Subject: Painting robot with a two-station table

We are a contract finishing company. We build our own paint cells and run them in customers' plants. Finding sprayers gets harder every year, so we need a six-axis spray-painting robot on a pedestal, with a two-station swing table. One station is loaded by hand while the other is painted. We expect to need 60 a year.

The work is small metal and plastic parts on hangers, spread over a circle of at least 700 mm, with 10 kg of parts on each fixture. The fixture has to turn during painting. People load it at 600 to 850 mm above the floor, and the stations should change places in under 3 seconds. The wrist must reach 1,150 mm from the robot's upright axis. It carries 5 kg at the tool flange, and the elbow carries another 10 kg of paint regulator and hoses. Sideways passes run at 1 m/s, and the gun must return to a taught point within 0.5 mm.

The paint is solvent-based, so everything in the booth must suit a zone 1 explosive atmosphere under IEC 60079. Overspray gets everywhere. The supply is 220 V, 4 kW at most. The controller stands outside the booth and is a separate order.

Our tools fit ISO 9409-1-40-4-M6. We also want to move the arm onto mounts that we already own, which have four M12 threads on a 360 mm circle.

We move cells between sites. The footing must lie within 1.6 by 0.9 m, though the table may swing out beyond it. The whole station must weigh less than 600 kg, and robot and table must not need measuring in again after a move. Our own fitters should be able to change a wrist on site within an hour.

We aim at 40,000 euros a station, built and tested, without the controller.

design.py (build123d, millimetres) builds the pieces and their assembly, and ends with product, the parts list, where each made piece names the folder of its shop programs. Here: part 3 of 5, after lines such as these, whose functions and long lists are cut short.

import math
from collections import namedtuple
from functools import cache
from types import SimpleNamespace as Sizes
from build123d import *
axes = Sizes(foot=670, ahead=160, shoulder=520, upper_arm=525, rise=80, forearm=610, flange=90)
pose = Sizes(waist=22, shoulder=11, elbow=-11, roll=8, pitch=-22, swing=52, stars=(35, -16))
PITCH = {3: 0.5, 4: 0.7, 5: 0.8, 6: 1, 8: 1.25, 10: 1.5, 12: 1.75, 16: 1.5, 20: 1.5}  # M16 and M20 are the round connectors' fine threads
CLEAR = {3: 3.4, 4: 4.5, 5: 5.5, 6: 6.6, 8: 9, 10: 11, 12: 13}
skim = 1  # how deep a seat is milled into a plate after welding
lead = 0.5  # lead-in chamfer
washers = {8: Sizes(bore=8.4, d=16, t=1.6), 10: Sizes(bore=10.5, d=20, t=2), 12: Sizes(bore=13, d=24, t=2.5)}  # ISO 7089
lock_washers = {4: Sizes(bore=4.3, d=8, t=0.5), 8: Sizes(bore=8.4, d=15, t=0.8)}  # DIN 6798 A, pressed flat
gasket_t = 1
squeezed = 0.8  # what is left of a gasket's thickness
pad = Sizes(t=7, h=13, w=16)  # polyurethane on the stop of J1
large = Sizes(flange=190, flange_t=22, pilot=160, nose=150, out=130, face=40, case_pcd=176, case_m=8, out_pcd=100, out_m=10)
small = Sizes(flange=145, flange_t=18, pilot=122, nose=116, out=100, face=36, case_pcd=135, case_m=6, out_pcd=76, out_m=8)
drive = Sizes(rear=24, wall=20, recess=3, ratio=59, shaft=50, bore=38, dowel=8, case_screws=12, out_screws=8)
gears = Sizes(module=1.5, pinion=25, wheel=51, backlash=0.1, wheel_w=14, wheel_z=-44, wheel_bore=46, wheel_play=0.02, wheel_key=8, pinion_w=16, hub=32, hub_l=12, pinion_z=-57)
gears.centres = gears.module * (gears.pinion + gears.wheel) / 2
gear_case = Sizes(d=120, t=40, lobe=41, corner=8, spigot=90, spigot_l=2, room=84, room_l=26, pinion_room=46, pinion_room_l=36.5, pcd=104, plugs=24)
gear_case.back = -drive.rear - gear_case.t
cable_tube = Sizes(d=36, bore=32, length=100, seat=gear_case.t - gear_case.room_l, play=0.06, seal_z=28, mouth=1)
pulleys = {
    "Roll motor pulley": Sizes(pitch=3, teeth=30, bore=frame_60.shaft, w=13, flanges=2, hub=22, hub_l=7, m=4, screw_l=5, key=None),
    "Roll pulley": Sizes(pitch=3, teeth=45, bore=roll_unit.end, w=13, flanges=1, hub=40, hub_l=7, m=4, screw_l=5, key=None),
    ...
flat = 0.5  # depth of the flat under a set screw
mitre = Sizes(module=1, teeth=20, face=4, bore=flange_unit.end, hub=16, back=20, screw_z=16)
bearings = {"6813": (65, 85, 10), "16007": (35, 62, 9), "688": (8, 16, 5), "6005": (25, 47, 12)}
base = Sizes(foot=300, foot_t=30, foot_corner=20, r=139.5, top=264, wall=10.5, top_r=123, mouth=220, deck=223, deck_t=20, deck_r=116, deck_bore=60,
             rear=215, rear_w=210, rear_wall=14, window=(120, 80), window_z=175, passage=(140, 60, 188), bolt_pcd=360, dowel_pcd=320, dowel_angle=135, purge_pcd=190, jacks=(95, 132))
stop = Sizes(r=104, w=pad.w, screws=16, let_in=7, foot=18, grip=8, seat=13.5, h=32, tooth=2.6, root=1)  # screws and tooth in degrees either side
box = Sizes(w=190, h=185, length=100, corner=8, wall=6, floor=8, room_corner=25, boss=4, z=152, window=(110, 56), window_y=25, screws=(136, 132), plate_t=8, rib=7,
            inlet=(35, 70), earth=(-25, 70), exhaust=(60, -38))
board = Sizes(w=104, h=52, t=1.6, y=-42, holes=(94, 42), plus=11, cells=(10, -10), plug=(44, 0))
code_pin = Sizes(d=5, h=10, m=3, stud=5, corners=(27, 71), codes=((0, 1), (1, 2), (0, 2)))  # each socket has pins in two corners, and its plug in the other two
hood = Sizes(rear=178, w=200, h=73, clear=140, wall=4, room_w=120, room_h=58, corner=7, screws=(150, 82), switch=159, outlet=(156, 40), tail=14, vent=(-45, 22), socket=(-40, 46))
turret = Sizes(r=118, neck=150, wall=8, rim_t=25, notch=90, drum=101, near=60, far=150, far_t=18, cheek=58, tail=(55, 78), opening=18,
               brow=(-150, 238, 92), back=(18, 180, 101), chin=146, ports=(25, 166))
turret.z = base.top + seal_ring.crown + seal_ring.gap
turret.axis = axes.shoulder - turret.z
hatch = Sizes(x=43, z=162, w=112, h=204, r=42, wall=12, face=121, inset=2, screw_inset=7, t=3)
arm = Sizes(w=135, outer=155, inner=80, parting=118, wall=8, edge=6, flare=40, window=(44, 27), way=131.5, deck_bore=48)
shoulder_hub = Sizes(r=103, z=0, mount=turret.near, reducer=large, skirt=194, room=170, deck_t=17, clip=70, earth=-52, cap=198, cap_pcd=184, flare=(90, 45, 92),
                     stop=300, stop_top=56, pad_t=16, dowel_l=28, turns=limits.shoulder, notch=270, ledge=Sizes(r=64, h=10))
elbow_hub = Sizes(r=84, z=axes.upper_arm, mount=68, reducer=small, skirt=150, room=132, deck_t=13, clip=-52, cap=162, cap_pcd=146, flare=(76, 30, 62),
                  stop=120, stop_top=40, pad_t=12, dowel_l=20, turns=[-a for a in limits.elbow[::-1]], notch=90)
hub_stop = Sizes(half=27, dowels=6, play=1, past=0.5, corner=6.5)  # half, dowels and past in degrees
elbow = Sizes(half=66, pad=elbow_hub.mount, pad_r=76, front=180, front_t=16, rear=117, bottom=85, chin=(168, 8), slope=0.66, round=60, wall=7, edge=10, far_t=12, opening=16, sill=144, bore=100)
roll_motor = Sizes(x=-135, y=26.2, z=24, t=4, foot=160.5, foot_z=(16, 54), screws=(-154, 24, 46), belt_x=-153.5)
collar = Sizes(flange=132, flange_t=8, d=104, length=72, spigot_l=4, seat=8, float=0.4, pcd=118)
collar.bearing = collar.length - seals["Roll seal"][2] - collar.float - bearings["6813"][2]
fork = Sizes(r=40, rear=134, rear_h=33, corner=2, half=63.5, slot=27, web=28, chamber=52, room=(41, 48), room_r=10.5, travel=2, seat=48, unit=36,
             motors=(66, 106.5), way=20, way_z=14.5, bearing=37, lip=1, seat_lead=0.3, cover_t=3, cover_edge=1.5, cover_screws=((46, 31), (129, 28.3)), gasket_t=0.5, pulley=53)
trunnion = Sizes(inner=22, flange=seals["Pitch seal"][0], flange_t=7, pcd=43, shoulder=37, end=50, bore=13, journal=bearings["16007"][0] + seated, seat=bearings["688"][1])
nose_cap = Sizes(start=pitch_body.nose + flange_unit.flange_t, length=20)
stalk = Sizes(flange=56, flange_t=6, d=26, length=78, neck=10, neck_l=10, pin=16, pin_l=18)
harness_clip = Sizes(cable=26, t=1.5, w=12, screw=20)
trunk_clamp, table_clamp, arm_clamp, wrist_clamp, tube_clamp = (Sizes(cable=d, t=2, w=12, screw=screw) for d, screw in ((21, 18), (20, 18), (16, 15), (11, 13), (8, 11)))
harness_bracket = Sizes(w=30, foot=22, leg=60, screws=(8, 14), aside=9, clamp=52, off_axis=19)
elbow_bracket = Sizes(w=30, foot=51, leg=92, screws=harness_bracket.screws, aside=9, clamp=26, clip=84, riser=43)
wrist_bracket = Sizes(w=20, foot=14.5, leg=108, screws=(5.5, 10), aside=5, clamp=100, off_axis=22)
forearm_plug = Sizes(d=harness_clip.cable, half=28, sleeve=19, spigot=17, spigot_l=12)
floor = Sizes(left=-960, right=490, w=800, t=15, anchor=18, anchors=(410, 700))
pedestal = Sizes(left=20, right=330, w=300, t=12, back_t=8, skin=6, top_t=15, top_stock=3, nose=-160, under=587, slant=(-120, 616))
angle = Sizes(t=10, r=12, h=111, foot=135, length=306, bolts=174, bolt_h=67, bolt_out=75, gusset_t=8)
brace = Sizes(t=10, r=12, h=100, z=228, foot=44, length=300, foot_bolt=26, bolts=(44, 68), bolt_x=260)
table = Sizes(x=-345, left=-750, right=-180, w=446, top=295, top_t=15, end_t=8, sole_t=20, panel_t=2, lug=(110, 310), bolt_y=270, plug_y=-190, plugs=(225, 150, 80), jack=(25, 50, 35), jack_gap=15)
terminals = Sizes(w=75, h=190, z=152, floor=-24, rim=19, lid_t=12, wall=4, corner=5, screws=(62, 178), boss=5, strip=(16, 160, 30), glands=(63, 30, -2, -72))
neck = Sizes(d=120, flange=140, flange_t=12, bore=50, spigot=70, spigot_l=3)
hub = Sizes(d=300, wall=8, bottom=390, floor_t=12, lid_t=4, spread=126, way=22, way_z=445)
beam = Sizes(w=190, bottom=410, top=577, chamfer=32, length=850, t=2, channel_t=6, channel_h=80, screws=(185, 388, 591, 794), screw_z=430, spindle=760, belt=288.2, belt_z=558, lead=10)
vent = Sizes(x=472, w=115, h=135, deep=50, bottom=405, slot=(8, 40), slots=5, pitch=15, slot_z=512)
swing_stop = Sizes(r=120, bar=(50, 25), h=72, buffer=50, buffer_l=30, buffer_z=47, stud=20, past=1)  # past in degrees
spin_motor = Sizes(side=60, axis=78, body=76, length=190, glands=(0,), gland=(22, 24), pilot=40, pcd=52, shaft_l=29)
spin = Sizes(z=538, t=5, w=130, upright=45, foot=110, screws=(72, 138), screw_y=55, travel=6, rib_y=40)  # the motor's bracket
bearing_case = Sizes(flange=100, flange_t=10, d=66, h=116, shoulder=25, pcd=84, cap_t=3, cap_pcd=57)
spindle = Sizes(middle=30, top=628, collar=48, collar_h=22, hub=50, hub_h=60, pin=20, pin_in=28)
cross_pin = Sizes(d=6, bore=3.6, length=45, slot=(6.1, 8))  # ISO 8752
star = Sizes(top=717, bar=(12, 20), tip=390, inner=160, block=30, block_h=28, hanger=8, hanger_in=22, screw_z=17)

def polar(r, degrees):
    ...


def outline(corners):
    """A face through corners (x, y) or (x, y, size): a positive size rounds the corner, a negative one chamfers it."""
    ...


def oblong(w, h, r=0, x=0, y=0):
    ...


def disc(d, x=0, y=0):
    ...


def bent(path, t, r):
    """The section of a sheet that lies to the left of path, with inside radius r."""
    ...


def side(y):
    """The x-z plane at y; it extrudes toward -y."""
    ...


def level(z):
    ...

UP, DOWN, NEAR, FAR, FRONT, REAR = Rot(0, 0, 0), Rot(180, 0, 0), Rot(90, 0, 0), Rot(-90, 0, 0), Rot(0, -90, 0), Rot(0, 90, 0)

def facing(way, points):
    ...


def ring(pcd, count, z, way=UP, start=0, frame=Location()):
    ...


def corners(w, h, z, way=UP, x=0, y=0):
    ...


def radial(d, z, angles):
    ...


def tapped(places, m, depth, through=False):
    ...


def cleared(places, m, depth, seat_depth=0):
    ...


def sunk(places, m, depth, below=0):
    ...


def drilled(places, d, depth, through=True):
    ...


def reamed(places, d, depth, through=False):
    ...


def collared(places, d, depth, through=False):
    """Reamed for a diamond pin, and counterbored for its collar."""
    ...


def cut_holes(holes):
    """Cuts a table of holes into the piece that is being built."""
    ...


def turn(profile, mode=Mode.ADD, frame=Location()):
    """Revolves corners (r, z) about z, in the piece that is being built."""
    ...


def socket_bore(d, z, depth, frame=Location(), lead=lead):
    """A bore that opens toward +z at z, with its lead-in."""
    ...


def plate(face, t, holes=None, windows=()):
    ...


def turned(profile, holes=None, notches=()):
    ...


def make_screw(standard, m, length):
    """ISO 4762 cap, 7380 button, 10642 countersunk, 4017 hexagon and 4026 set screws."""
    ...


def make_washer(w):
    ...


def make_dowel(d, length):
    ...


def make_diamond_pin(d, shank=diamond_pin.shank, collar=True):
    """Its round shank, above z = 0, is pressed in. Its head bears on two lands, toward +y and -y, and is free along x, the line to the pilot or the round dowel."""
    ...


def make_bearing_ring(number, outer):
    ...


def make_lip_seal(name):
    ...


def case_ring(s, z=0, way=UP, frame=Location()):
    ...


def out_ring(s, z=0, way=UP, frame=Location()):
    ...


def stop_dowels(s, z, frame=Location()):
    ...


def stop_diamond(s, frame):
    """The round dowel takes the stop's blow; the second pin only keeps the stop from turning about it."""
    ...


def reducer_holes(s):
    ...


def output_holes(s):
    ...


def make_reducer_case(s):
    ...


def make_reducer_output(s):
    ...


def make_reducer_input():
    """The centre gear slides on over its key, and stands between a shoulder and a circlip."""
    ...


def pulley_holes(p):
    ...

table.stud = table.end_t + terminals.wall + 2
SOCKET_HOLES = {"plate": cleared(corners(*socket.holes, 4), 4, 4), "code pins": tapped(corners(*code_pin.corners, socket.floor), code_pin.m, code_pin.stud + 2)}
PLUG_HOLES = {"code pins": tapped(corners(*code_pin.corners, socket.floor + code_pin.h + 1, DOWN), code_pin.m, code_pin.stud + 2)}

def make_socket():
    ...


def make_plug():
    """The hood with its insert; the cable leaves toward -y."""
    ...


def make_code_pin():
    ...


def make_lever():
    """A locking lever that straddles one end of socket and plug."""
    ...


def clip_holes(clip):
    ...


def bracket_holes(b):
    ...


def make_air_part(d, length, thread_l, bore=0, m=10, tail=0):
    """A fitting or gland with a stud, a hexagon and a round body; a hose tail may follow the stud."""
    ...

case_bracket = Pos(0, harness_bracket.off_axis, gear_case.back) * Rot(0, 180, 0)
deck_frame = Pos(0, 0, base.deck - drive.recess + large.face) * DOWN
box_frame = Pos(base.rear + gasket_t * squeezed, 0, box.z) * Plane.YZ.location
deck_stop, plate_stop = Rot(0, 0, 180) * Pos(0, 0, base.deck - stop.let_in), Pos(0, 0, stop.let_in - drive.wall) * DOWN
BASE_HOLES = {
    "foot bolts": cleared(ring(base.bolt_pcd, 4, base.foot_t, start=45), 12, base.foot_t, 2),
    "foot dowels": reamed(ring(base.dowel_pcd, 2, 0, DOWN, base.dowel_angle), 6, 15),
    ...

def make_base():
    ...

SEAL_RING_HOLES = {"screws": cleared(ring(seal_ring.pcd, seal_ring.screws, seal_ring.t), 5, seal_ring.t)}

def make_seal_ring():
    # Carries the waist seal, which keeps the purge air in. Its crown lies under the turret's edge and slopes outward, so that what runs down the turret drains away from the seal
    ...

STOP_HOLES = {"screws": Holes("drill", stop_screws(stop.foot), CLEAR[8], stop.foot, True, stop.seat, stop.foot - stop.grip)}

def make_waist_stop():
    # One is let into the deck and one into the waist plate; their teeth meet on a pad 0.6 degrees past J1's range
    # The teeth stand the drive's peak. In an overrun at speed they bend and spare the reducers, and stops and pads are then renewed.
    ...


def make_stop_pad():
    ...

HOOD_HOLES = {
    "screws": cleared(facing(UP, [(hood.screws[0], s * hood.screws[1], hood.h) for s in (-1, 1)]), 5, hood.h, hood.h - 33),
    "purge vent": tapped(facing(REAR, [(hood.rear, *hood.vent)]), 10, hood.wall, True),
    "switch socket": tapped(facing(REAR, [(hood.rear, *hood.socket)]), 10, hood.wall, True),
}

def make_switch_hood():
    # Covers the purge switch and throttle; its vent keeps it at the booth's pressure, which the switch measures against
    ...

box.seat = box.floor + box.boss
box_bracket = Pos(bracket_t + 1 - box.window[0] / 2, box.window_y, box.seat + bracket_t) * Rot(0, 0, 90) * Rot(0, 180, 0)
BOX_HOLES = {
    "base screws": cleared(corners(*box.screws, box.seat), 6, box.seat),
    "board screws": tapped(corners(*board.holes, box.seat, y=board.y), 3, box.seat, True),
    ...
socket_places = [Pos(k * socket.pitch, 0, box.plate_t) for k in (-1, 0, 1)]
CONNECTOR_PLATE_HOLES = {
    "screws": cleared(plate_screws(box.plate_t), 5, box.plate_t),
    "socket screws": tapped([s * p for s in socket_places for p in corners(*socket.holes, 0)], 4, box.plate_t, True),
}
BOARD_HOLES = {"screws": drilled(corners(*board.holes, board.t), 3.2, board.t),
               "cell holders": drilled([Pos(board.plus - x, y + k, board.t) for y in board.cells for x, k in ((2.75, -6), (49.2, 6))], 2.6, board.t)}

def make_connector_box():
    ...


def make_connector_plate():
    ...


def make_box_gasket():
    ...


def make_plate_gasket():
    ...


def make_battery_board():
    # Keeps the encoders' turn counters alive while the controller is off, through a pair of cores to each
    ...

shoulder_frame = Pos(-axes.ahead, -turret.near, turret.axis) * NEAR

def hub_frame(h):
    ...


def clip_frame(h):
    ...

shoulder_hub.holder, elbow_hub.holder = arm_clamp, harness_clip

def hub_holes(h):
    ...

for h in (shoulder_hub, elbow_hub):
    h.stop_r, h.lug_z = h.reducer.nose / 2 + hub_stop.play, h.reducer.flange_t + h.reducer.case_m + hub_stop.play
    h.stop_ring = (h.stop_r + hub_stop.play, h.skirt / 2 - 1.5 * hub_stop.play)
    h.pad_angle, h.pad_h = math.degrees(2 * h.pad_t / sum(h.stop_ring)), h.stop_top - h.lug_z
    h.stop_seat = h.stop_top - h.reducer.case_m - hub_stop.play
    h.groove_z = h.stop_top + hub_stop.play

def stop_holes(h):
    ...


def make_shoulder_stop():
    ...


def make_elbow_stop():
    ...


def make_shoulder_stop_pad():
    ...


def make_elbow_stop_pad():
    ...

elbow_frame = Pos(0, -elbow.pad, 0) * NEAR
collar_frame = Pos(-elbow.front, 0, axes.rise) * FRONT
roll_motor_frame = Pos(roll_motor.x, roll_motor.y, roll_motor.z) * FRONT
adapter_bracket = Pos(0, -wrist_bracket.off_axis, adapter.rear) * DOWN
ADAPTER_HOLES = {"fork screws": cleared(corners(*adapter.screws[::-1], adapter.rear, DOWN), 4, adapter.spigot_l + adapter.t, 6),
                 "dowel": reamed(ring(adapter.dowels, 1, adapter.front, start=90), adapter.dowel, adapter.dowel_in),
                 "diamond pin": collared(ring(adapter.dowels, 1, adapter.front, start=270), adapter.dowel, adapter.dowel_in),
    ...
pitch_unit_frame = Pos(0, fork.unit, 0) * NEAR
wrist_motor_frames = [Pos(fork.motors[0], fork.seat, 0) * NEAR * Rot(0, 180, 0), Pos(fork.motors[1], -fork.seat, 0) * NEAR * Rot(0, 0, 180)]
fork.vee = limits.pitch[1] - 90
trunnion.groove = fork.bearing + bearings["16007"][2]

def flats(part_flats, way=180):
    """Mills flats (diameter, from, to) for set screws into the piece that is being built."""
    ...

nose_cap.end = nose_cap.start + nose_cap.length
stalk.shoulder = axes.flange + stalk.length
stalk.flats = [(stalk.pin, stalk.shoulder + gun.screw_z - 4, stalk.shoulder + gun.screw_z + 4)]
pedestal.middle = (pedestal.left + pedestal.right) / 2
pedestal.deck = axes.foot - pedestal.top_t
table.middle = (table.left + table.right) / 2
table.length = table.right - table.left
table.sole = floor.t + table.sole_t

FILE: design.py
table.under = table.top - table.top_t
table.seat = large.flange + 2
table_bolts = [(x, s * table.bolt_y) for x in (table.left + table.lug[0] - 25, table.right - 25) for s in (-1, 1)]
FLOOR_HOLES = {"pedestal bolts": tapped(corners(angle.bolts, pedestal.w + 2 * angle.bolt_out, floor.t, x=pedestal.middle), 12, floor.t, True),
               "table bolts": tapped(facing(UP, [(*p, floor.t) for p in table_bolts]), 12, floor.t, True)}
# The installer's four M16 anchors stand round the pedestal
ANCHOR_HOLES = {"anchors": drilled(corners(*floor.anchors, floor.t, x=pedestal.middle), floor.anchor, floor.t)}
PEDESTAL_SIDE_HOLES = {"bracket bolts": tapped(facing(UP, [(pedestal.middle + s * angle.bolts / 2, floor.t + angle.bolt_h, pedestal.t) for s in (-1, 1)]), 12, pedestal.t, True),
                       "brace bolts": tapped(corners(*brace.bolts, pedestal.t, x=table.right + brace.bolt_x, y=brace.z), 12, pedestal.t, True)}
PEDESTAL_TOP_HOLES = {"robot bolts": tapped(ring(base.bolt_pcd, 4, pedestal.top_t, start=45), 12, pedestal.top_t, True),
                      "dowels": reamed(ring(base.dowel_pcd, 2, pedestal.top_t, start=base.dowel_angle), 6, 10)}
ANGLE_HOLES = {"pedestal bolts": cleared(facing(NEAR, [(s * angle.bolts / 2, -angle.t, angle.bolt_h) for s in (-1, 1)]), 12, angle.t),
               "floor bolts": cleared(facing(UP, [(s * angle.bolts / 2, -angle.bolt_out, angle.t) for s in (-1, 1)]), 12, angle.t)}


def make_floor_plate():
    return plate(oblong(floor.right - floor.left, floor.w, 3, x=(floor.left + floor.right) / 2), floor.t, {**FLOOR_HOLES, **ANCHOR_HOLES})


def pedestal_front_path():
    p = pedestal
    return [(p.nose, p.deck), (p.nose, p.slant[1]), (p.slant[0], p.under), (p.left, p.under), (p.left, floor.t)]


def make_pedestal_side():
    p = pedestal
    top, *knees, foot = pedestal_front_path()
    radii = (2 * p.skin, 2 * p.skin, p.skin)
    return plate(outline([top, *((*k, r) for k, r in zip(knees, radii)), foot, (p.right, floor.t), (p.right, p.deck)]), p.t, PEDESTAL_SIDE_HOLES)


def make_pedestal_front():
    with BuildPart() as part:
        extrude(Plane.XZ * bent(pedestal_front_path(), pedestal.skin, pedestal.skin), pedestal.w / 2 - pedestal.t, both=True)
    return part.part


def make_pedestal_back():
    # Closes the column at the rear
    h = pedestal.deck - floor.t
    return plate(oblong(pedestal.w - 2 * pedestal.t, h, y=h / 2), pedestal.back_t)


def pedestal_plan():
    return oblong(pedestal.right - pedestal.nose, pedestal.w, x=(pedestal.right + pedestal.nose) / 2)


def make_pedestal_top():
    return plate(pedestal_plan(), pedestal.top_t, PEDESTAL_TOP_HOLES)


def make_foot_angle():
    with BuildPart() as part:
        extrude(Plane.YZ * bent([(-angle.foot, 0), (0, 0), (0, angle.h)], angle.t, angle.r), angle.length / 2, both=True)
        cut_holes(ANGLE_HOLES)
    return part.part


BRACE_HOLES = {"column bolts": cleared(facing(FAR, [(brace.bolt_x + i * brace.bolts[0] / 2, brace.t, j * brace.bolts[1] / 2) for i in (-1, 1) for j in (-1, 1)]), 12, brace.t),
               "box bolts": cleared(facing(REAR, [(brace.t, -brace.foot_bolt, s * brace.bolts[1] / 2) for s in (-1, 1)]), 8, brace.t)}


def make_brace():
    # Two tie the drive box to the pedestal's column, and hold it up over a hollow in the floor. Where the floor is high, shims under the floor plate spare them
    with BuildPart() as part:
        extrude(bent([(brace.length, brace.t), (0, brace.t), (0, -brace.foot)], brace.t, brace.r), brace.h / 2, both=True)
        cut_holes(BRACE_HOLES)
    return part.part


def make_gusset():
    a = angle
    return plate(outline([(-a.t, a.t, -a.r - 2), (-a.t, a.h), (-a.t - 10, a.h), (-a.foot, a.t + 10), (-a.foot, a.t)]), a.gusset_t)


# ---------------------------------------------------------------- drive box
panel_top_screws = [table.middle + k * (table.length - 30) / 6 for k in (-3, -1, 1, 3)]
panel_end_screws = (60, 172)
SOLE_HOLES = {"floor bolts": cleared(facing(UP, [(*p, table.sole_t) for p in table_bolts]), 12, table.sole_t)}
TABLE_TOP_HOLES = {"reducer screws": tapped(case_ring(large, skim, DOWN, Pos(table.x, 0)), large.case_m, table.top_t - skim, True),
                   "panel screws": tapped([Pos(x, s * table.w / 2, table.top_t / 2) * way for s, way in ((-1, NEAR), (1, FAR)) for x in panel_top_screws], 4, 8)}
END_HOLES = {"panel screws": tapped([Pos(s * table.w / 2, z, table.end_t / 2) * way for s, way in ((-1, FRONT), (1, REAR)) for z in panel_end_screws], 4, 8)}
PLUG_END_HOLES = {**END_HOLES, "plugs": drilled(facing(UP, [(table.plug_y, z, table.end_t) for z in table.plugs]), 20.5, table.end_t),
                  "brace bolts": tapped(corners(pedestal.w - 2 * brace.foot_bolt, brace.bolts[1], table.end_t, y=brace.z), 8, table.end_t, True)}
PANEL_HOLES = {"screws": cleared(facing(UP, [(x - table.middle, table.top - table.top_t / 2, table.panel_t) for x in panel_top_screws]
                                        + [(s * (table.length - table.end_t) / 2, z, table.panel_t) for s in (-1, 1) for z in panel_end_screws]), 4, table.panel_t)}
JACK_HOLES = {"jack screw": tapped(facing(FRONT, [(-table.jack[0] / 2, 0, table.sole_t * 0.7)]), 10, table.jack[0], True)}


def make_table_sole():
    t, edge = table, table.w / 2 + table.panel_t + 6
    left, right = t.left - 15, t.right + 6
    half = [(left, t.lug[1], 6), (t.left + t.lug[0], t.lug[1], 6), (t.left + t.lug[0], edge, 12), (t.right - 55, edge, 12), (t.right - 55, t.lug[1] - 15, 6), (right, t.lug[1] - 15, 6)]
    return plate(outline(half + [(x, -y, r) for x, y, r in half[::-1]]), t.sole_t, SOLE_HOLES, [oblong(t.length - 70, t.w - 60, 30, x=t.middle)])


def make_table_top():
    # The swing reducer hangs under it
    with BuildPart() as part:
        extrude(oblong(table.length, table.w, x=table.middle), table.top_t)
        extrude(disc(table.seat, table.x), skim, mode=Mode.SUBTRACT)
        socket_bore(large.nose, -skim, table.top_t, Pos(table.x, 0) * DOWN)
        cut_holes(TABLE_TOP_HOLES)
    return part.part


def table_end(holes):
    return plate(oblong(table.w, table.under - table.sole, y=(table.under + table.sole) / 2), table.end_t, holes)


def make_table_end():
    return table_end(END_HOLES)


def make_plug_end():
    return table_end(PLUG_END_HOLES)


def make_table_panel():
    return plate(oblong(table.length, table.top - table.sole - 1, 2, y=(table.top + table.sole + 1) / 2), table.panel_t, PANEL_HOLES)


def make_jack_block():
    """Its screw squares the drive box to the robot, within the play of the box's bolts."""
    return plate(oblong(*table.jack[:2]), table.jack[2], JACK_HOLES)


# The terminal box lies behind the round plugs, whose studs hold it, and its lid faces the near panel
TERMINAL_HOLES = {"plugs": tapped(facing(REAR, [(terminals.w / 2, z - terminals.z, 0) for z in table.plugs]), 20, terminals.wall, True),
                  "glands": tapped(facing(FRONT, [(-terminals.w / 2, y, 0) for y in terminals.glands[:-1]]), 20, terminals.wall, True),
                  "small gland": tapped(facing(FRONT, [(-terminals.w / 2, terminals.glands[-1], 0)]), 16, terminals.wall, True),
                  "lid screws": tapped(corners(*terminals.screws, terminals.rim), 4, 12)}
TERMINAL_LID_HOLES = {"screws": cleared(corners(*terminals.screws, terminals.rim + terminals.lid_t), 4, terminals.lid_t, 5)}


def terminal_shell(z, height, holes):
    """The box or its lid, from its closed side at z."""
    t, wall = terminals, math.copysign(terminals.wall, height)
    room = oblong(t.w - 2 * t.wall, t.h - 2 * t.wall).cut(*[Pos(p.position) * oblong(2 * t.boss, 2 * t.boss) for p in corners(*t.screws, 0)])
    with BuildPart() as shell:
        extrude(level(z) * oblong(t.w, t.h, t.corner), height)
        extrude(level(z + wall) * room, height, mode=Mode.SUBTRACT)
        cut_holes(holes)
    return shell.part


def make_terminal_box():
    # It is sold with its row of terminals on a rail
    t = terminals
    with BuildPart() as part:
        add(terminal_shell(t.floor, t.rim - t.floor, TERMINAL_HOLES))
        extrude(level(t.floor + t.wall) * oblong(*t.strip[:2], 1), t.strip[2])
    return part.part


def make_terminal_lid():
    return terminal_shell(terminals.rim + terminals.lid_t, -terminals.lid_t, TERMINAL_LID_HOLES)


POST_HOLES = {"buffer": tapped(facing(NEAR, [(0, -swing_stop.bar[1] / 2, swing_stop.buffer_z)]), 8, swing_stop.bar[1], True)}


def make_buffer_post():
    # Two stand on the drive box, under the hub; the hub's lug meets their buffers just past each station
    return plate(oblong(*swing_stop.bar), swing_stop.h, POST_HOLES)


def make_swing_lug():
    return plate(oblong(*swing_stop.bar), swing_stop.h)


# ---------------------------------------------------------------- swing hub and arms: z is the height above the floor
table.drive = table.under + skim - large.flange_t
neck.start, neck.top = table.drive + large.face, hub.bottom + skim
hub.seat = neck.d + 4
NECK_HOLES = {"bolts": cleared(out_ring(large, neck.top), large.out_m, neck.top - neck.start), "dowel": collared(ring(large.out_pcd, 1, neck.start, DOWN), drive.dowel, 12)}
HUB_FLOOR_HOLES = {"bolts": cleared(out_ring(large, hub.floor_t), large.out_m, hub.floor_t)}
hub.top = beam.top - hub.lid_t
DRUM_HOLES = {"lid screws": tapped(ring(hub.d - hub.wall, 4, hub.top), 4, 9),
              "cable ways": drilled(radial(hub.d, hub.way_z, (-hub.spread / 2, hub.spread / 2)), hub.way, hub.wall + 0.5)}
HUB_LID_HOLES = {"screws": sunk(ring(hub.d - hub.wall, 4, hub.lid_t), 4, hub.lid_t)}


def make_swing_neck():
    # Stands on the swing reducer's output and carries the hub
    n, low = neck, neck.start - drive.recess + 0.5
    return turned([(n.bore / 2, n.start, -1), (large.out / 2, n.start), (large.out / 2, low, -lead), (n.flange / 2, low, -lead), (n.flange / 2, low + n.flange_t, -1), (n.d / 2, low + n.flange_t, 2),
                   (n.d / 2, n.top, -lead), (n.spigot / 2 - 0.2, n.top), (n.spigot / 2 - 0.2, n.top + n.spigot_l, -lead), (n.bore / 2, n.top + n.spigot_l, -1)], NECK_HOLES)


def make_hub_floor():
    # Bolted through the neck to the swing reducer
    with BuildPart() as part:
        add(plate(disc(hub.d), hub.floor_t, HUB_FLOOR_HOLES, [disc(neck.spigot)]))
        extrude(disc(hub.seat), skim, mode=Mode.SUBTRACT)
    return part.part


def make_hub_drum():
    r, low = hub.d / 2, hub.bottom + hub.floor_t
    return turned([(r - hub.wall, low), (r, low), (r, hub.top), (r - hub.wall, hub.top)], DRUM_HOLES)


def make_hub_lid():
    return plate(disc(hub.d + 4), hub.lid_t, HUB_LID_HOLES)


beam.inside = beam.w / 2 - beam.t
beam.floor = beam.bottom + beam.channel_t
beam.motor = beam.spindle - beam.belt
spin_feet = [(beam.motor + x, s * spin.screw_y) for x in spin.screws for s in (-1, 1)]


def beam_screws(half):
    return [Pos(x, s * half, beam.screw_z) * way for s, way in ((-1, NEAR), (1, FAR)) for x in beam.screws]


CHANNEL_HOLES = {"cover screws": tapped(beam_screws(beam.inside), 4, beam.channel_t, True),
                 "bearing case screws": tapped(ring(bearing_case.pcd, 4, beam.floor, start=45, frame=Pos(beam.spindle, 0)), 6, beam.channel_t, True),
                 "bracket screws": tapped(facing(UP, [(*p, beam.floor) for p in spin_feet]), 6, beam.channel_t, True)}
BEAM_COVER_HOLES = {"screws": cleared(beam_screws(beam.w / 2), 4, beam.t), "spindle": drilled(facing(UP, [(beam.spindle, 0, beam.top)]), 28, beam.t)}


def make_beam_channel():
    # Its root is shaped to the hub's drum
    b, t, r = beam, beam.channel_t, hub.d / 2
    root, relief = math.sqrt(r**2 - (b.inside - t) ** 2), math.sqrt(r**2 - (b.inside - 2 * t - 1) ** 2)
    top = b.bottom + b.channel_h
    with BuildPart() as part:
        extrude(Plane.YZ.offset(root) * bent([(-b.inside, top), (-b.inside, b.bottom), (b.inside, b.bottom), (b.inside, top)], t, t), b.length - b.t - 2 - root)
        extrude(level(b.bottom) * disc(hub.d), t, mode=Mode.SUBTRACT)
        extrude(level(b.bottom) * oblong(2 * relief, b.w), 3 * t, mode=Mode.SUBTRACT)
        cut_holes(CHANNEL_HOLES)
    return part.part


def beam_outline():
    b, half = beam, beam.w / 2
    return [(half, b.bottom), (half, b.top - b.chamfer), (half - b.chamfer, b.top), (b.chamfer - half, b.top), (-half, b.top - b.chamfer), (-half, b.bottom)]


def beam_cover(vent_side):
    b, r = beam, hub.d / 2 + 3
    crown = b.w / 2 - b.chamfer
    root, knee, slope = math.sqrt((r - 2) ** 2 - b.inside**2), math.sqrt(r**2 - (crown - 3) ** 2), b.chamfer / math.sqrt(2) - 3
    with BuildPart() as part:
        extrude(Plane.YZ.offset(root) * bent(beam_outline(), b.t, b.t), b.length - b.t - root)
        with BuildSketch(level(b.top)):
            Circle(r)
            Rectangle(2 * r, 2 * crown - 6, mode=Mode.INTERSECT)
        extrude(amount=-b.t, mode=Mode.SUBTRACT)
        extrude(level(b.top) * oblong(2 * knee, 2 * crown + 2), -5, mode=Mode.SUBTRACT)
        for s in (-1, 1):
            face = Plane((0, s * (b.w - b.chamfer) / 2, b.top - b.chamfer / 2), (1, 0, 0), (0, s, 1))
            extrude(face * outline([(0, s * slope), (root, s * slope), (knee, -s * slope), (knee, -s * (slope + 3)), (0, -s * (slope + 3))]), 4, both=True, mode=Mode.SUBTRACT)
        with BuildSketch(side(vent_side * b.w / 2)):
            with Locations((vent.x, vent.slot_z)), GridLocations(vent.pitch, 0, vent.slots, 1):
                SlotOverall(*vent.slot[::-1], rotation=90)
        extrude(amount=vent_side * b.t, mode=Mode.SUBTRACT)
        cut_holes(BEAM_COVER_HOLES)
    return part.part


def make_left_beam_cover():
    return beam_cover(1)


def make_right_beam_cover():
    return beam_cover(-1)


def make_beam_end():
    low, *knees, last = beam_outline()
    return plate(outline([low, *((*k, 2 * beam.t) for k in knees), last]), beam.t)


def make_vent_box():
    """Open below, it lets the spindle motor's warm air out and keeps paint mist off the slots. Its face lies on z = 0."""
    v, t = vent, beam.t
    with BuildPart() as part:
        extrude(side(0) * bent([(-v.w / 2, v.deep), (-v.w / 2, 0), (v.w / 2, 0), (v.w / 2, v.deep)], t, t), 2 * t + 0.5 - v.h)
        extrude(Plane.YZ * bent([(v.h / 2, 0), (v.h, 0), (v.h, v.deep)], t, t), v.w / 2 - 2 * t - 0.5, both=True)
    return part.part


SPIN_BRACKET_HOLES = {"motor screws": cleared(ring(spin_motor.pcd, 4, spin.z + spin.t, start=45), 5, spin.t),
                      "channel screws": cleared(facing(UP, [(x - beam.motor, y, beam.floor + spin.t) for x, y in spin_feet]), 6, spin.t)}


def make_spin_bracket():
    # Slots in its foot tension the belt
    s = spin
    with BuildPart() as part:
        extrude(Plane.XZ * bent([(-spin_motor.side / 2 - 2, s.z), (s.upright, s.z), (s.upright, beam.floor), (s.upright + s.foot, beam.floor)], s.t, s.t), s.w / 2, both=True)
        extrude(level(s.z) * disc(spin_motor.pilot + 0.2), s.t, mode=Mode.SUBTRACT)
        cut_holes({"motor screws": SPIN_BRACKET_HOLES["motor screws"]})
        with BuildSketch(level(beam.floor)):
            with Locations(*[(x - beam.motor, y) for x, y in spin_feet]):
                SlotCenterToCenter(s.travel, CLEAR[6])
        extrude(amount=s.t, mode=Mode.SUBTRACT)
    return part.part


def make_spin_rib():
    # Two brace each bracket against the belt's pull
    s = spin
    heel, toe, low, top = s.upright + s.t, s.upright + s.foot, beam.floor + s.t, s.z - s.t
    return plate(outline([(heel, low, -s.t - 2), (toe, low), (toe, low + 10), (heel + 10, top), (heel, top)]), s.t)


# ---------------------------------------------------------------- spindles and fixtures
bearing_case.top = beam.floor + bearing_case.h
bearing_case.seat = beam.floor + bearing_case.shoulder
spindle.hub_z = beam.top + spindle.collar_h + 1
spindle.pin_z = spindle.hub_z + spindle.hub_h - spindle.pin_in
spindle.screw = spindle.pin_z + 16
spindle.cross_pins = (spindle.hub_z + 14, spindle.pin_z + cross_pin.slot[1] / 2)
spindle.pulley_screw = beam.belt_z - (pulleys["Spindle pulley"].w + pulleys["Spindle pulley"].hub_l) / 2
spindle.key = pulleys["Spindle pulley"].key
spindle.key_frame = Pos(bearings["6005"][0] / 2 - spindle.key.seat, 0, beam.belt_z - pulleys["Spindle pulley"].hub_l / 2) * REAR
spindle.flats = [(bearings["6005"][0], spindle.pulley_screw - 5, spindle.pulley_screw + 5)]
star.under = star.top - star.bar[1]
star.flats = [(spindle.pin, spindle.screw - 5, spindle.screw + 5)]
BEARING_CASE_HOLES = {"screws": cleared(ring(bearing_case.pcd, 4, beam.floor + bearing_case.flange_t, start=45), 6, bearing_case.flange_t),
                      "cap screws": tapped(ring(bearing_case.cap_pcd, 3, bearing_case.top), 4, 9)}
BEARING_CAP_HOLES = {"screws": cleared(ring(bearing_case.cap_pcd, 3, bearing_case.cap_t), 4, bearing_case.cap_t)}
SPINDLE_HOLES = {"cross pin": drilled(radial(bearings["6005"][0], spindle.cross_pins[0], [0]), cross_pin.d, bearings["6005"][0])}
SPINDLE_HUB_HOLES = {"cross pins": drilled([p for z in spindle.cross_pins for p in radial(spindle.hub, z, [0])], cross_pin.d, spindle.hub),
                     "fixture screw": tapped(radial(spindle.hub, spindle.screw, [90]), 8, (spindle.hub - spindle.pin) / 2 + 1, True)}


def make_bearing_case():
    # Holds a spindle's two bearings inside the arm
    c, bore = bearing_case, bearings["6005"][1] / 2
    return turned([(bore - 3.5, beam.floor, -lead), (c.flange / 2, beam.floor, -lead), (c.flange / 2, beam.floor + c.flange_t, -lead), (c.d / 2, beam.floor + c.flange_t, 2), (c.d / 2, c.top, -lead),
                   (bore, c.top, -lead), (bore, c.seat), (bore - 3.5, c.seat)], BEARING_CASE_HOLES)


def make_bearing_cap():
    return plate(disc(bearing_case.d + 4), bearing_case.cap_t, BEARING_CAP_HOLES, [disc(41)])


def make_bearing_spacer():
    # Stands between the two outer rings
    _, d, w = bearings["6005"]
    low, high, r = bearing_case.seat + w, bearing_case.top - w, d / 2 - 0.05
    return turned([(r - 3, low), (r, low, -lead), (r, high, -lead), (r - 3, high)])


def spindle_keyseat():
    return spindle.key_frame * oblong(spindle.key.length, spindle.key.w, spindle.key.w / 2)


def make_spindle():
    # Runs in two bearings and carries the pulley
    bore, _, w = bearings["6005"]
    seat, r, middle, low, high = bore / 2 + 0.005, bore / 2 - 0.01, spindle.middle / 2, bearing_case.seat, bearing_case.top
    with BuildPart() as part:
        turn([(0, low - 1), (seat, low - 1, -lead), (seat, low + w), (middle, low + w, -0.3), (middle, high - w, -0.3), (seat, high - w), (seat, high + 1), (r, high + 2), (r, spindle.top, -lead), (0, spindle.top)])
        flats(spindle.flats)
        extrude(spindle_keyseat(), spindle.key.h, mode=Mode.SUBTRACT)
        cut_holes(SPINDLE_HOLES)
    return part.part


def make_spindle_collar():
    r = spindle.collar / 2
    return turned([(14, 0), (r, 0), (r, spindle.collar_h, -lead), (14, spindle.collar_h, -lead)])


def make_cross_pin():
    p = cross_pin
    return turned([(p.bore / 2, 0), (p.d / 2, 0, -lead), (p.d / 2, p.length, -lead), (p.bore / 2, p.length)])


def make_spindle_hub():
    # One cross pin holds it on the spindle, and one drives the fixture, whose play a set screw takes up
    s, low, high = spindle, bearings["6005"][0] / 2 + 0.01, spindle.pin / 2
    top = s.hub_z + s.hub_h
    return turned([(low, s.hub_z, -lead), (s.hub / 2, s.hub_z, -lead), (s.hub / 2, top, -1), (high, top, -lead), (high, s.pin_z), (8, s.pin_z), (8, s.top), (low, s.top)], SPINDLE_HUB_HOLES)


def driving_slot():
    return Pos(0, 0, spindle.pin_z + cross_pin.slot[1]) * DOWN * oblong(spindle.pin, cross_pin.slot[0])


def make_fixture_pin():
    r = spindle.pin / 2 - 0.03
    with BuildPart() as part:
        turn([(0, spindle.pin_z), (r, spindle.pin_z, -1), (r, star.under), (0, star.under)])
        flats(star.flats, 90)
        extrude(driving_slot(), cross_pin.slot[1], mode=Mode.SUBTRACT)
    return part.part


# An edge bar runs from a tip's block to the side of a cross bar, and is mitred to both.
star.root = polar(star.inner, 45) + polar(star.bar[0] / 2, -45)
star.point = Vector(star.tip - star.block / 2, 7)
star.length = (star.point - star.root).length
star.lean = math.degrees(math.atan2(star.root.Y - star.point.Y, star.point.X - star.root.X))
star.mitres = (star.lean - 45, star.lean)
star.reach = star.inner + 8


def make_edge_bar():
    w, h = star.bar
    first, last = (w / 2 * math.tan(math.radians(a)) for a in star.mitres)
    with BuildPart() as part:
        extrude(outline([(first, -w / 2), (star.length + last, -w / 2), (star.length - last, w / 2), (-first, w / 2)]), h / 2, both=True)
    return part.part


def cross_bar(length):
    with BuildPart() as part:
        Box(length, *star.bar)
    return part.part


def make_long_cross_bar():
    return cross_bar(2 * star.reach)


def make_short_cross_bar():
    return cross_bar(star.reach - star.bar[0] / 2)

TIP_HOLES = {"hanger rod": drilled(facing(UP, [(0, 0, star.block_h)]), star.hanger, star.hanger_in, False),
             "clamp screw": tapped(radial(star.block, star.screw_z, [0]), 5, (star.block - star.hanger) / 2 + 1, True)}


def make_tip_socket():
    # The rod of a workpiece's hanger stands on its hole's floor, and a set screw keeps it from turning
    return plate(oblong(star.block, star.block, 2), star.block_h, TIP_HOLES)


# ---------------------------------------------------------------- where the links stand
BASE = Pos(0, 0, axes.foot)
TURRET = BASE * Rot(0, 0, pose.waist) * Pos(0, 0, turret.z)
ARM = TURRET * Pos(-axes.ahead, 0, turret.axis) * Rot(0, pose.shoulder, 0)
ELBOW = ARM * Pos(0, 0, axes.upper_arm) * Rot(0, pose.elbow, 0)
COLLAR = ELBOW * collar_frame
FOREARM = COLLAR * Rot(0, 0, pose.roll)
WRIST = ELBOW * Pos(-axes.forearm, 0, axes.rise) * Rot(-pose.roll, 0, 0)
PITCHED = WRIST * Rot(0, pose.pitch, 0)
NOSE = PITCHED * FRONT
CROSS = PITCHED * NEAR
BOX = BASE * box_frame
PLATE = BOX * Pos(0, 0, box.length + gasket_t * squeezed)
HUB = Pos(table.x, 0, 0) * Rot(0, 0, 180 + pose.swing)
BEAMS = [HUB * Rot(0, 0, s * hub.spread / 2) for s in (-1, 1)]
SPINDLES = [b * Pos(beam.spindle, 0, 0) for b in BEAMS]
STARS = [Pos(s.position) * Rot(0, 0, a) for s, a in zip(SPINDLES, pose.stars)]
SPIN_BRACKETS = [b * Pos(beam.motor, 0, 0) for b in BEAMS]
SPIN_MOTORS = [b * Pos(0, 0, spin.z) for b in SPIN_BRACKETS]
POSTS = [Pos(table.x, 0, table.top) * Rot(0, 0, s * (hub.spread / 2 + swing_stop.past)) * Pos(swing_stop.r, s * (swing_stop.bar[1] + swing_stop.buffer_l), 0) * Rot(0, 0, 90 - 90 * s) for s in (-1, 1)]
BRACES = [Pos(table.right, s * pedestal.w / 2, brace.z) * way for s, way in ((1, UP), (-1, DOWN))]
ANGLES = [Pos(pedestal.middle, 0, floor.t) * Rot(0, 0, a) * Pos(0, -pedestal.w / 2, 0) for a in (0, 180)]
PANELS = [Pos(table.middle, 0, 0) * Rot(0, 0, a) * Pos(0, -table.w / 2, 0) * NEAR for a in (0, 180)]

# Waist, shoulder, swing and elbow: each reducer's case, its output, and its motor.
CASES = [TURRET * Pos(0, 0, -drive.wall) * DOWN, TURRET * shoulder_frame, Pos(table.x, 0, table.drive) * Rot(0, 0, 180), ELBOW * elbow_frame]
OUTPUTS = [BASE * deck_frame, ARM * hub_frame(shoulder_hub), HUB * Pos(0, 0, table.drive), ARM * hub_frame(elbow_hub)]
MOTORS = [c * Pos(gears.centres, 0, gear_case.back) for c in CASES]
WAIST_MOTOR, ELBOW_MOTOR = (m * Rot(0, 0, 180) for m in (MOTORS[0], MOTORS[3]))  # their plugs face the hatch, and the elbow housing's floor
WAIST_STOPS = [BASE * deck_stop, TURRET * plate_stop]
SHOULDER_STOP, ELBOW_STOP = CASES[1] * Rot(0, 0, shoulder_hub.stop), CASES[3] * Rot(0, 0, elbow_hub.stop)
ROLL_MOTOR = ELBOW * roll_motor_frame
WRIST_MOTORS = [WRIST * f for f in wrist_motor_frames]
ROLL_UNIT, PITCH_UNIT, FLANGE_UNIT = COLLAR * Pos(0, 0, collar.seat), WRIST * pitch_unit_frame, NOSE * Pos(0, 0, nose_cap.start)
HALF_TOOTH = Rot(0, 0, 180 / mitre.teeth)
CAPS = [ARM * hub_frame(h) * Pos(0, 0, arm.outer - h.mount) for h in (shoulder_hub, elbow_hub)]
LID = TURRET * Pos(0, turret.far + gasket_t * squeezed, 0) * NEAR
HATCH = TURRET * Pos(0, hatch.face + gasket_t * squeezed + hatch.t, 0) * NEAR
COVER = ELBOW * Pos(0, elbow.pad + gasket_t * squeezed, 0) * NEAR
WRIST_COVERS = [WRIST * way * Pos(0, 0, fork.half + fork.gasket_t * squeezed) for way in (FAR, NEAR)]
GUN = NOSE * Pos(0, 0, stalk.shoulder)
BRACKETS = [BOX * box_bracket, CASES[0] * case_bracket, CASES[2] * case_bracket]
ELBOW_BRACKET, WRIST_BRACKET = CASES[3] * case_bracket, FOREARM * adapter_bracket
TERMINALS = Pos(table.right - table.end_t - terminals.w / 2, table.plug_y, terminals.z) * NEAR
wrist_belt = fork.pulley + pulleys["Wrist pulley"].w / 2
PULLEYS = {
    "Roll motor pulley": [ROLL_MOTOR * Pos(0, 0, roll_motor.x - roll_motor.belt_x)],
    "Roll pulley": [COLLAR * Pos(0, 0, -elbow.front - roll_motor.belt_x) * DOWN],
    "Wrist pulley": [m * Pos(0, 0, wrist_belt - fork.seat) for m in WRIST_MOTORS],
    "Wrist input pulley": [PITCH_UNIT * Pos(0, 0, fork.unit - wrist_belt) * DOWN, CROSS * Pos(0, 0, wrist_belt)],
    "Spin motor pulley": [m * Pos(0, 0, beam.belt_z - spin.z) for m in SPIN_MOTORS],
    "Spindle pulley": [s * Pos(0, 0, beam.belt_z) for s in STARS],
}
roll_belt = Vector(axes.rise - roll_motor.z, -roll_motor.y)

if __name__ == "__main__":
    places, pieces = {}, {}
    ORANGE, BLUE, WRIST_BLUE = "#f5481c paint", "#1f3763 paint", "#1e4175 paint"
    IRON, CAST, BAR, STEEL, SHAFT, GEAR, RUBBER = "ductile iron", "aluminium A356", "aluminium 6061-T6", "mild steel S235", "steel C45", "case-hardening steel 16MnCr5", "rubber NBR"

    def copies(name, piece, at, **entry):
        """The copies of a piece, at one place or a list of them."""
        pieces[name], places[name] = entry, at if isinstance(at, list) else [at]
        return [place * piece for place in places[name]]

    def threads(holes):
        return [{"male": False, "d": h.d, "pitch": PITCH[h.d], "from": list(p.position), "to": list((p * Pos(0, 0, -h.depth)).position)} for h in holes.values() if h.kind == "tap" for p in h.places]

    def stud(d, length):
        return [{"male": True, "d": d, "pitch": PITCH[d], "from": [0, 0, 0], "to": [0, 0, -length]}]

    def made(name, piece, at, material, finish):
        return copies(name, piece, at, folder=name.lower().replace(" ", "_"), material=material, finish=finish)

    def bought(name, piece, at, sold_as, grams, finish="steel", material="steel", holes=None, **more):
        return copies(name, piece, at, bought=sold_as, grams=grams, finish=finish, material=material, **({"threads": threads(holes)} if holes else {}), **more)

    def screws(name, size, at, finish="zinc steel"):
        standard, m, length = size.replace(" M", "x").split("x")
        return copies(name, make_screw(standard, int(m), int(length)), at, bought=size, finish=finish)

    def seats(frames, holes):
        """Where the screws of a hole pattern bear."""
        return [f * p * Pos(0, 0, -holes.seat_depth) for f in (frames if isinstance(frames, list) else [frames]) for p in holes.places]

    def on_flat(frames, d, z, length, way=180):
        """A set screw whose tip bears on a shaft's flat."""
        return [f * p for f in frames for p in radial(d - 2 * flat + 2 * length, z, [way])]

    def pulley_screws(name):
        p = pulleys[name]
        return on_flat(PULLEYS[name], p.bore, pulley_holes(p)["set screw"].places[0].position.Z, p.screw_l)

    def hub_pads(frame, h):
        """On both flanks of a stop."""
        return [frame * Rot(0, 0, s * hub_stop.half) * Pos(0, 0, z) * way for s, z, way in ((-1, h.stop_top, DOWN), (1, h.lug_z, UP))]

    def clamp_on(frame, bracket, clamp, k=0):
        """A clamp lies across its bracket, from its screw toward the other edge."""
        hole = bracket_holes(bracket)["clamps"].places[k]
        return frame * hole * Rot(0, 0, -math.copysign(90, hole.position.X)) * Pos(0, -clamp.screw, 0)

    def clamp_screws(frames, clamp):
        return seats(frames, clip_holes(clamp)["screw"])

    def both_rings(name, number, at, grams):
        return dict(name=name, piece=make_bearing_ring(number, "outer" in name), at=at, sold_as=f"BEARING {number}", grams=grams)

    waist_motor = "AC servo motor 1 kW 220 V 3.18 N m 3000 rpm, with shaft oil seal, 24 V brake, 17-bit absolute encoder with Ex ib battery input, thermal protector"
    shoulder_motor = "AC servo motor 1.3 kW 220 V 4.1 N m 3000 rpm, with shaft oil seal, 24 V brake, 17-bit absolute encoder with Ex ib battery input, thermal protector"
    elbow_motor = "AC servo motor 750 W 220 V 2.39 N m 3000 rpm, with shaft oil seal, 24 V brake, 17-bit absolute encoder with Ex ib battery input, thermal protector"
    roll_servo = "AC servo motor 200 W 220 V 0.64 N m 3000 rpm (5000 at most), 24 V brake, 17-bit absolute encoder with Ex ib battery input, thermal protector"
    wrist_servo = "AC servo motor 100 W 220 V 0.32 N m 3000 rpm (5000 at most), 24 V brake, 17-bit absolute encoder with Ex ib battery input, thermal protector"
    # The table stands in the spray and isn't purged, so its motors and plugs are flameproof, its terminals lie in an Ex e box, and its belts are antistatic.
    swing_servo = "flameproof servo gear motor Ex db IIB T4, 1 kW 220 V 3000 rpm, right angle 1:1, 3 N m, with shaft oil seal, 24 V brake, batteryless multi-turn absolute encoder, thermal protector"
    spin_servo = "flameproof servo gear motor Ex db IIB T4, 200 W 220 V, right-angle planetary 10:1, 5.8 N m, 24 V brake, batteryless multi-turn absolute encoder, thermal protector"
    large_unit, small_unit = "hollow cycloidal reducer size 40, 59:1, 412 N m, with output bearing, seals and two pin holes", "hollow cycloidal reducer size 20, 59:1, 167 N m, with output bearing, seals and two pin holes"
    roll_wave, pitch_wave = "hollow strain wave reducer size 20, 50:1, 25 N m, with crossed roller bearing", "flat strain wave reducer size 17, 50:1, 11 N m, with crossed roller bearing"
    flange_wave = "strain wave gearbox size 11, 50:1, 3.5 N m, with crossed roller bearing"
    terminal_unit = "terminal box Ex eb IIC T6 IP66, 190 x 75 x 55, with tapped entries, earth plate and 30 terminals 2.5 mm2, 550 V 21 A"
    coupling = "keyed round hybrid connector, 24 poles and leading earth, 400 V 5 A, with one 4 mm air coupling"
    BLACK, ALU = dict(finish="black paint", material="aluminium"), dict(finish="aluminium", material="aluminium")
    BRASS, LINED = dict(finish="nickel", material="brass"), dict(finish="zinc steel", material="steel")
    FKM, BELT = dict(finish="black rubber", material="rubber FKM"), dict(finish="black rubber", material="rubber CR")
    sockets = [PLATE * p for p in socket_places]
    jacks = [Pos(table.left - 15 - table.jack_gap - table.jack[0] / 2, s * table.bolt_y, floor.t) for s in (-1, 1)]
    round_plugs = [Pos(table.right, table.plug_y, z) * REAR * Rot(0, 0, 90) for z in table.plugs]
    hub_washers = [seats(ARM, hub_holes(h)["reducer screws"]) for h in (shoulder_hub, elbow_hub)]
    adapter_plugs = seats(FOREARM, ADAPTER_HOLES["plugs"])
    wrist_plugs = [adapter_plugs[:1:-1], adapter_plugs[:2]]  # power, then encoder, each of J5 and J6
    tips = [s * Rot(0, 0, a) * Pos(star.tip, 0, star.under) for s in STARS for a in range(0, 360, 90)]
    spin_bodies = [m * Rot(0, 0, 180) for m in SPIN_MOTORS]
    cross_bearings = [CROSS * Pos(0, 0, z) for z in (trunnion.inner, trunnion.end - bearings["688"][2])]
    spindle_bearings = [s * Pos(0, 0, z) for s in SPINDLES for z in (bearing_case.seat, bearing_case.top - bearings["6005"][2])]
    bearing_caps = [s * Pos(0, 0, bearing_case.top) for s in SPINDLES]
    bars = [s * Pos(0, 0, star.top - star.bar[1] / 2) for s in STARS]
    pedestal_washers = seats(ANGLES, ANGLE_HOLES["pedestal bolts"]) + seats(ANGLES, ANGLE_HOLES["floor bolts"])
    table_washers = seats(Pos(0, 0, floor.t), SOLE_HOLES["floor bolts"])
    brace_washers = [seats(BRACES, BRACE_HOLES[name]) for name in ("column bolts", "box bolts")]
    mitres = [CROSS, NOSE * HALF_TOOTH]
    harness_clips = [ARM * clip_frame(elbow_hub), clamp_on(ELBOW_BRACKET, elbow_bracket, harness_clip, 1)]
    trunk_clamps, table_clamps = [clamp_on(b, harness_bracket, trunk_clamp) for b in BRACKETS[:2]], [clamp_on(BRACKETS[2], harness_bracket, table_clamp)]
    arm_clamps = [ARM * clip_frame(shoulder_hub), clamp_on(ELBOW_BRACKET, elbow_bracket, arm_clamp)]
    wrist_clamps = [clamp_on(ELBOW_BRACKET, elbow_bracket, wrist_clamp, 2), clamp_on(WRIST_BRACKET, wrist_bracket, wrist_clamp)]
    forearm_coupling = harness_clips[1] * Pos(forearm_plug.half - harness_clip.w, 0, harness_clip.cable / 2 + harness_clip.t + 0.02) * FRONT
    lance_fitting = seats(FOREARM, ADAPTER_HOLES["lance"])[0]
    table_glands = seats(TERMINALS, TERMINAL_HOLES["glands"]) + seats(TERMINALS, TERMINAL_HOLES["small gland"])
    socket_pins = [s * SOCKET_HOLES["code pins"].places[k] for s, code in zip(sockets, code_pin.codes) for k in code]
    plug_pins = [s * PLUG_HOLES["code pins"].places[k] for s, code in zip(sockets, code_pin.codes) for k in range(4) if k not in code]
    bonds = [seats(BOX, BOX_HOLES["bonding screw"])[0], seats(ARM, hub_holes(shoulder_hub)["bonding screw"])[0] * Rot(0, 0, 180),
             seats(FOREARM, ADAPTER_HOLES["bonding screw"])[0] * Rot(0, 0, 90)]
    earth_point = seats(BASE, BASE_HOLES["earth point"])[0]
    foot_pins = seats(Pos(0, 0, pedestal.deck), PEDESTAL_TOP_HOLES["dowels"])

    assembly = Compound(children=[
        *made("Floor plate", make_floor_plate(), Location(), STEEL, BLUE),  # Floor plate
        *made("Jack block", make_jack_block(), jacks, STEEL, BLUE),  # Jack block
        *screws("Jack screw", "ISO4017 M10x50", [p * Pos(0, 0, 50 - table.jack[0] - table.jack_gap) for p in seats(jacks, JACK_HOLES["jack screw"])], BLUE),  # Jack screw
        *made("Pedestal side", make_pedestal_side(), [Pos(0, y, 0) * NEAR for y in (pedestal.t - pedestal.w / 2, pedestal.w / 2)], STEEL, BLUE),  # Pedestal side
        *made("Pedestal front", make_pedestal_front(), Location(), STEEL, BLUE),  # Pedestal front
        *made("Pedestal back", make_pedestal_back(), Pos(pedestal.right - pedestal.back_t, 0, floor.t) * Plane.YZ.location, STEEL, BLUE),  # Pedestal back
        *made("Pedestal top", make_pedestal_top(), Pos(0, 0, pedestal.deck), STEEL, BLUE),  # Pedestal top
        *made("Foot angle", make_foot_angle(), ANGLES, STEEL, BLUE),  # Foot angle
        *made("Gusset", make_gusset(), [a * Pos(x, 0, 0) * Plane.YZ.location for a in ANGLES for x in (-angle.length / 2, angle.length / 2 - angle.gusset_t)], STEEL, BLUE),  # Gusset
        *copies("Washer", make_washer(washers[12]), pedestal_washers + table_washers, bought="ISO7089 M12", finish="zinc steel"),  # Washer
        *screws("Pedestal bolt", "ISO4017 M12x25", [p * Pos(0, 0, washers[12].t) for p in pedestal_washers]),  # Pedestal bolt

        *made("Base", make_base(), BASE, IRON, ORANGE),  # Base
        *screws("Foot bolt", "ISO4762 M12x40", seats(BASE, BASE_HOLES["foot bolts"])),  # Foot bolt
        *copies("Foot dowel", make_dowel(6, 24), foot_pins[0] * Pos(0, 0, -10), bought="ISO2338 6x24"),  # Foot dowel
        *bought("Foot diamond pin", make_diamond_pin(6, collar=False), foot_pins[1] * Rot(0, 0, base.dowel_angle) * DOWN, "hardened diamond locating pin 6x19, shank p6, head f6", 3.5),  # Foot diamond pin
        *bought("Earth washer", make_washer(lock_washers[8]), earth_point, "toothed lock washer DIN 6798 A 8.4", 0.7, "zinc steel"),  # Earth washer
        *screws("Earth screw", "ISO4017 M8x16", earth_point * Pos(0, 0, lock_washers[8].t)),  # Earth screw
        *made("Seal ring", make_seal_ring(), BASE * Pos(0, 0, base.top), BAR, ORANGE),  # Seal ring
        *bought("Waist seal", make_lip_seal("Waist seal"), BASE * Pos(0, 0, base.top), "lip seal 230x248x10 FKM", 110, **FKM),  # Waist seal
        *screws("Seal ring screw", "ISO4762 M5x20", seats(BASE * Pos(0, 0, base.top), SEAL_RING_HOLES["screws"]), ORANGE),  # Seal ring screw
        *made("Waist stop", make_waist_stop(), WAIST_STOPS, "structural steel S355", "blackened steel"),  # Waist stop
        *screws("Stop screw", "ISO4762 M8x20", seats(WAIST_STOPS, STOP_HOLES["screws"])),  # Stop screw
        *made("Stop pad", make_stop_pad(), [WAIST_STOPS[0] * Rot(0, 0, s * stop.tooth) * Pos(stop.r, 0, stop.h - pad.h / 2) * way for s, way in ((-1, NEAR), (1, FAR))], "TPU", "black plastic"),  # Stop pad
        *made("Switch hood", make_switch_hood(), BASE * Pos(0, 0, base.top), BAR, ORANGE),  # Switch hood
        *screws("Hood screw", "ISO4762 M5x45", seats(BASE * Pos(0, 0, base.top), HOOD_HOLES["screws"])),  # Hood screw
        *bought("Pressure switch", make_air_part(24, 38, 10), seats(BASE, BASE_HOLES["pressure switch"]), "purge pressure switch 50 Pa, Ex ia IIC T6, gold contact with NAMUR resistors 8.2 V, M10", 70, "brass", "brass", threads=stud(10, 10)),  # Pressure switch
        *bought("Switch socket", make_air_part(15, 12, hood.wall), seats(BASE * Pos(0, 0, base.top), HOOD_HOLES["switch socket"]), "keyed M8 panel socket for Ex ia circuits, 4 poles, 30 V, with M10 stud and two leads", 12, "blackened steel", "brass", threads=stud(10, hood.wall)),  # Switch socket
        *bought("Purge throttle", make_air_part(24, 38, 10, 4, tail=hood.tail), seats(BASE, BASE_HOLES["purge outlet"]), "air throttle M10, 4 mm, with hose tail, spark arrester and flow switch 15 L/min, Ex ia IIC T6, NAMUR 8.2 V", 80, "brass", "brass", threads=stud(10, 10)),  # Purge throttle
        *bought("Purge vent", make_air_part(15, 16, 4, 6), seats(BASE * Pos(0, 0, base.top), HOOD_HOLES["purge vent"]), "breather M10, 6 mm", 12, ORANGE, "brass", threads=stud(10, 4)),  # Purge vent
        *made("Box gasket", make_box_gasket(), BOX * Pos(0, 0, -0.9 * gasket_t), RUBBER, "black rubber"),  # Box gasket
        *made("Connector box", make_connector_box(), BOX, CAST, ORANGE),  # Connector box
        *screws("Box screw", "ISO4762 M6x25", seats(BOX, BOX_HOLES["base screws"])),  # Box screw
        *made("Battery board", make_battery_board(), BOX * Pos(0, board.y, box.seat), "FR4", "green"),  # Battery board
        *screws("Board screw", "ISO4762 M3x10", seats(BOX * Pos(0, board.y, box.seat), BOARD_HOLES["screws"])),  # Board screw
        *made("Plate gasket", make_plate_gasket(), PLATE * Pos(0, 0, -0.9 * gasket_t), RUBBER, "black rubber"),  # Plate gasket
        *made("Connector plate", make_connector_plate(), PLATE, BAR, ORANGE),  # Connector plate
        *screws("Plate screw", "ISO4762 M5x20", seats(PLATE, CONNECTOR_PLATE_HOLES["screws"])),  # Plate screw
        *bought("Purge inlet", make_air_part(15, 18, 6, 4.1), seats(BOX, BOX_HOLES["purge inlet"]), "push-in bulkhead air fitting M10 for 4 mm tube", 14, "nickel", "brass", threads=stud(10, 6)),  # Purge inlet
        *bought("Socket", make_socket(), sockets, "heavy-duty bulkhead socket 16B with gasket and strain relief, keyed by code pins, 32 poles, 500 V 16 A", 240, "light grey paint", "aluminium", SOCKET_HOLES),  # Socket
        *screws("Socket screw", "ISO4762 M4x10", seats(sockets, SOCKET_HOLES["plate"])),  # Socket screw
        *bought("Plug", make_plug(), sockets, "heavy-duty plug 16B with side entry, keyed by code pins, 32 poles, 500 V 16 A", 360, "light grey paint", "aluminium", PLUG_HOLES),  # Plug
        *bought("Code pin", make_code_pin(), socket_pins + plug_pins, "code pin M3 for heavy-duty connectors", 1.8, "zinc steel", threads=stud(code_pin.m, code_pin.stud)),  # Code pin
        *bought("Locking lever", make_lever(), [s * Rot(0, 0, a) for s in sockets for a in (0, 180)], "locking lever clip 16B", 35, "stainless steel", "stainless steel"),  # Locking lever

        *bought("Large reducer case", make_reducer_case(large), CASES[:3], large_unit, 4600, holes=reducer_holes(large)),  # Large reducer case
        *bought("Large reducer output", make_reducer_output(large), OUTPUTS[:3], large_unit, 4300, holes=output_holes(large)),  # Large reducer output
        *bought("Large reducer input", make_reducer_input(), CASES[:3], large_unit, 400),  # Large reducer input
        *bought("Small reducer case", make_reducer_case(small), CASES[3], small_unit, 2400, holes=reducer_holes(small)),  # Small reducer case
        *bought("Small reducer output", make_reducer_output(small), OUTPUTS[3], small_unit, 2000, holes=output_holes(small)),  # Small reducer output
        *bought("Small reducer input", make_reducer_input(), CASES[3], small_unit, 400),  # Small reducer input
        *bought("Tube seal", make_lip_seal("Tube seal"), [o * Pos(0, 0, cable_tube.seal_z) for o in OUTPUTS], "lip seal 35x47x7 FKM", 9, **FKM),  # Tube seal
        *screws("Large case screw", "ISO4762 M8x40", seats(CASES[0], reducer_holes(large)["case"]) + seats(SHOULDER_STOP, reducer_holes(large)["case"])[1:-1]),  # Large case screw
        *screws("Swing case screw", "ISO4762 M8x35", case_ring(large, 0, DOWN, CASES[2])),  # Swing case screw
        *screws("Small case screw", "ISO4762 M6x30", seats(ELBOW_STOP, reducer_holes(small)["case"])[1:-1]),  # Small case screw
        *made("Shoulder stop", make_shoulder_stop(), SHOULDER_STOP, SHAFT, "blackened steel"),  # Shoulder stop
        *screws("Shoulder stop screw", "ISO4762 M8x65", seats(SHOULDER_STOP, stop_holes(shoulder_hub)["screws"])),  # Shoulder stop screw
        *bought("Shoulder stop dowel", make_dowel(large.case_m, shoulder_hub.dowel_l), stop_dowels(large, large.flange_t - shoulder_hub.dowel_l / 2, SHOULDER_STOP)[0], "hardened dowel pin ISO 8734 8x28", 11),  # Shoulder stop dowel
        *bought("Shoulder stop diamond pin", make_diamond_pin(large.case_m, collar=False), stop_diamond(large, SHOULDER_STOP), "hardened diamond locating pin 8x19, shank p6, head f6", 6),  # Shoulder stop diamond pin
        *made("Shoulder stop pad", make_shoulder_stop_pad(), hub_pads(SHOULDER_STOP, shoulder_hub), "TPU", "black plastic"),  # Shoulder stop pad
        *made("Elbow stop", make_elbow_stop(), ELBOW_STOP, SHAFT, "blackened steel"),  # Elbow stop
        *screws("Elbow stop screw", "ISO4762 M6x45", seats(ELBOW_STOP, stop_holes(elbow_hub)["screws"])),  # Elbow stop screw
        *bought("Elbow stop dowel", make_dowel(small.case_m, elbow_hub.dowel_l), stop_dowels(small, small.flange_t - elbow_hub.dowel_l / 2, ELBOW_STOP)[0], "hardened dowel pin ISO 8734 6x20", 4.4),  # Elbow stop dowel
        *bought("Elbow stop diamond pin", make_diamond_pin(small.case_m, collar=False), stop_diamond(small, ELBOW_STOP), "hardened diamond locating pin 6x19, shank p6, head f6", 3.5),  # Elbow stop diamond pin
        *made("Elbow stop pad", make_elbow_stop_pad(), hub_pads(ELBOW_STOP, elbow_hub), "TPU", "black plastic"),  # Elbow stop pad
        *screws("Large output screw", "ISO4762 M10x30", seats(BASE, BASE_HOLES["reducer screws"])),  # Large output screw
        *copies("Shoulder washer", make_washer(washers[10]), hub_washers[0], bought="ISO7089 M10", finish="zinc steel"),  # Shoulder washer
        *screws("Shoulder output screw", "ISO4762 M10x35", [p * Pos(0, 0, washers[10].t) for p in hub_washers[0]]),  # Shoulder output screw
        *copies("Elbow washer", make_washer(washers[8]), hub_washers[1], bought="ISO7089 M8", finish="zinc steel"),  # Elbow washer
        *screws("Small output screw", "ISO4762 M8x30", [p * Pos(0, 0, washers[8].t) for p in hub_washers[1]]),  # Small output screw
        *bought("Output dowel", make_diamond_pin(drive.dowel), [o * output_holes(s)["dowel"].places[0] for o, s in zip(OUTPUTS, (large, large, large, small))], "hardened diamond locating pin 8x19 with collar, shank p6, head f6", 6.5),  # Output dowel
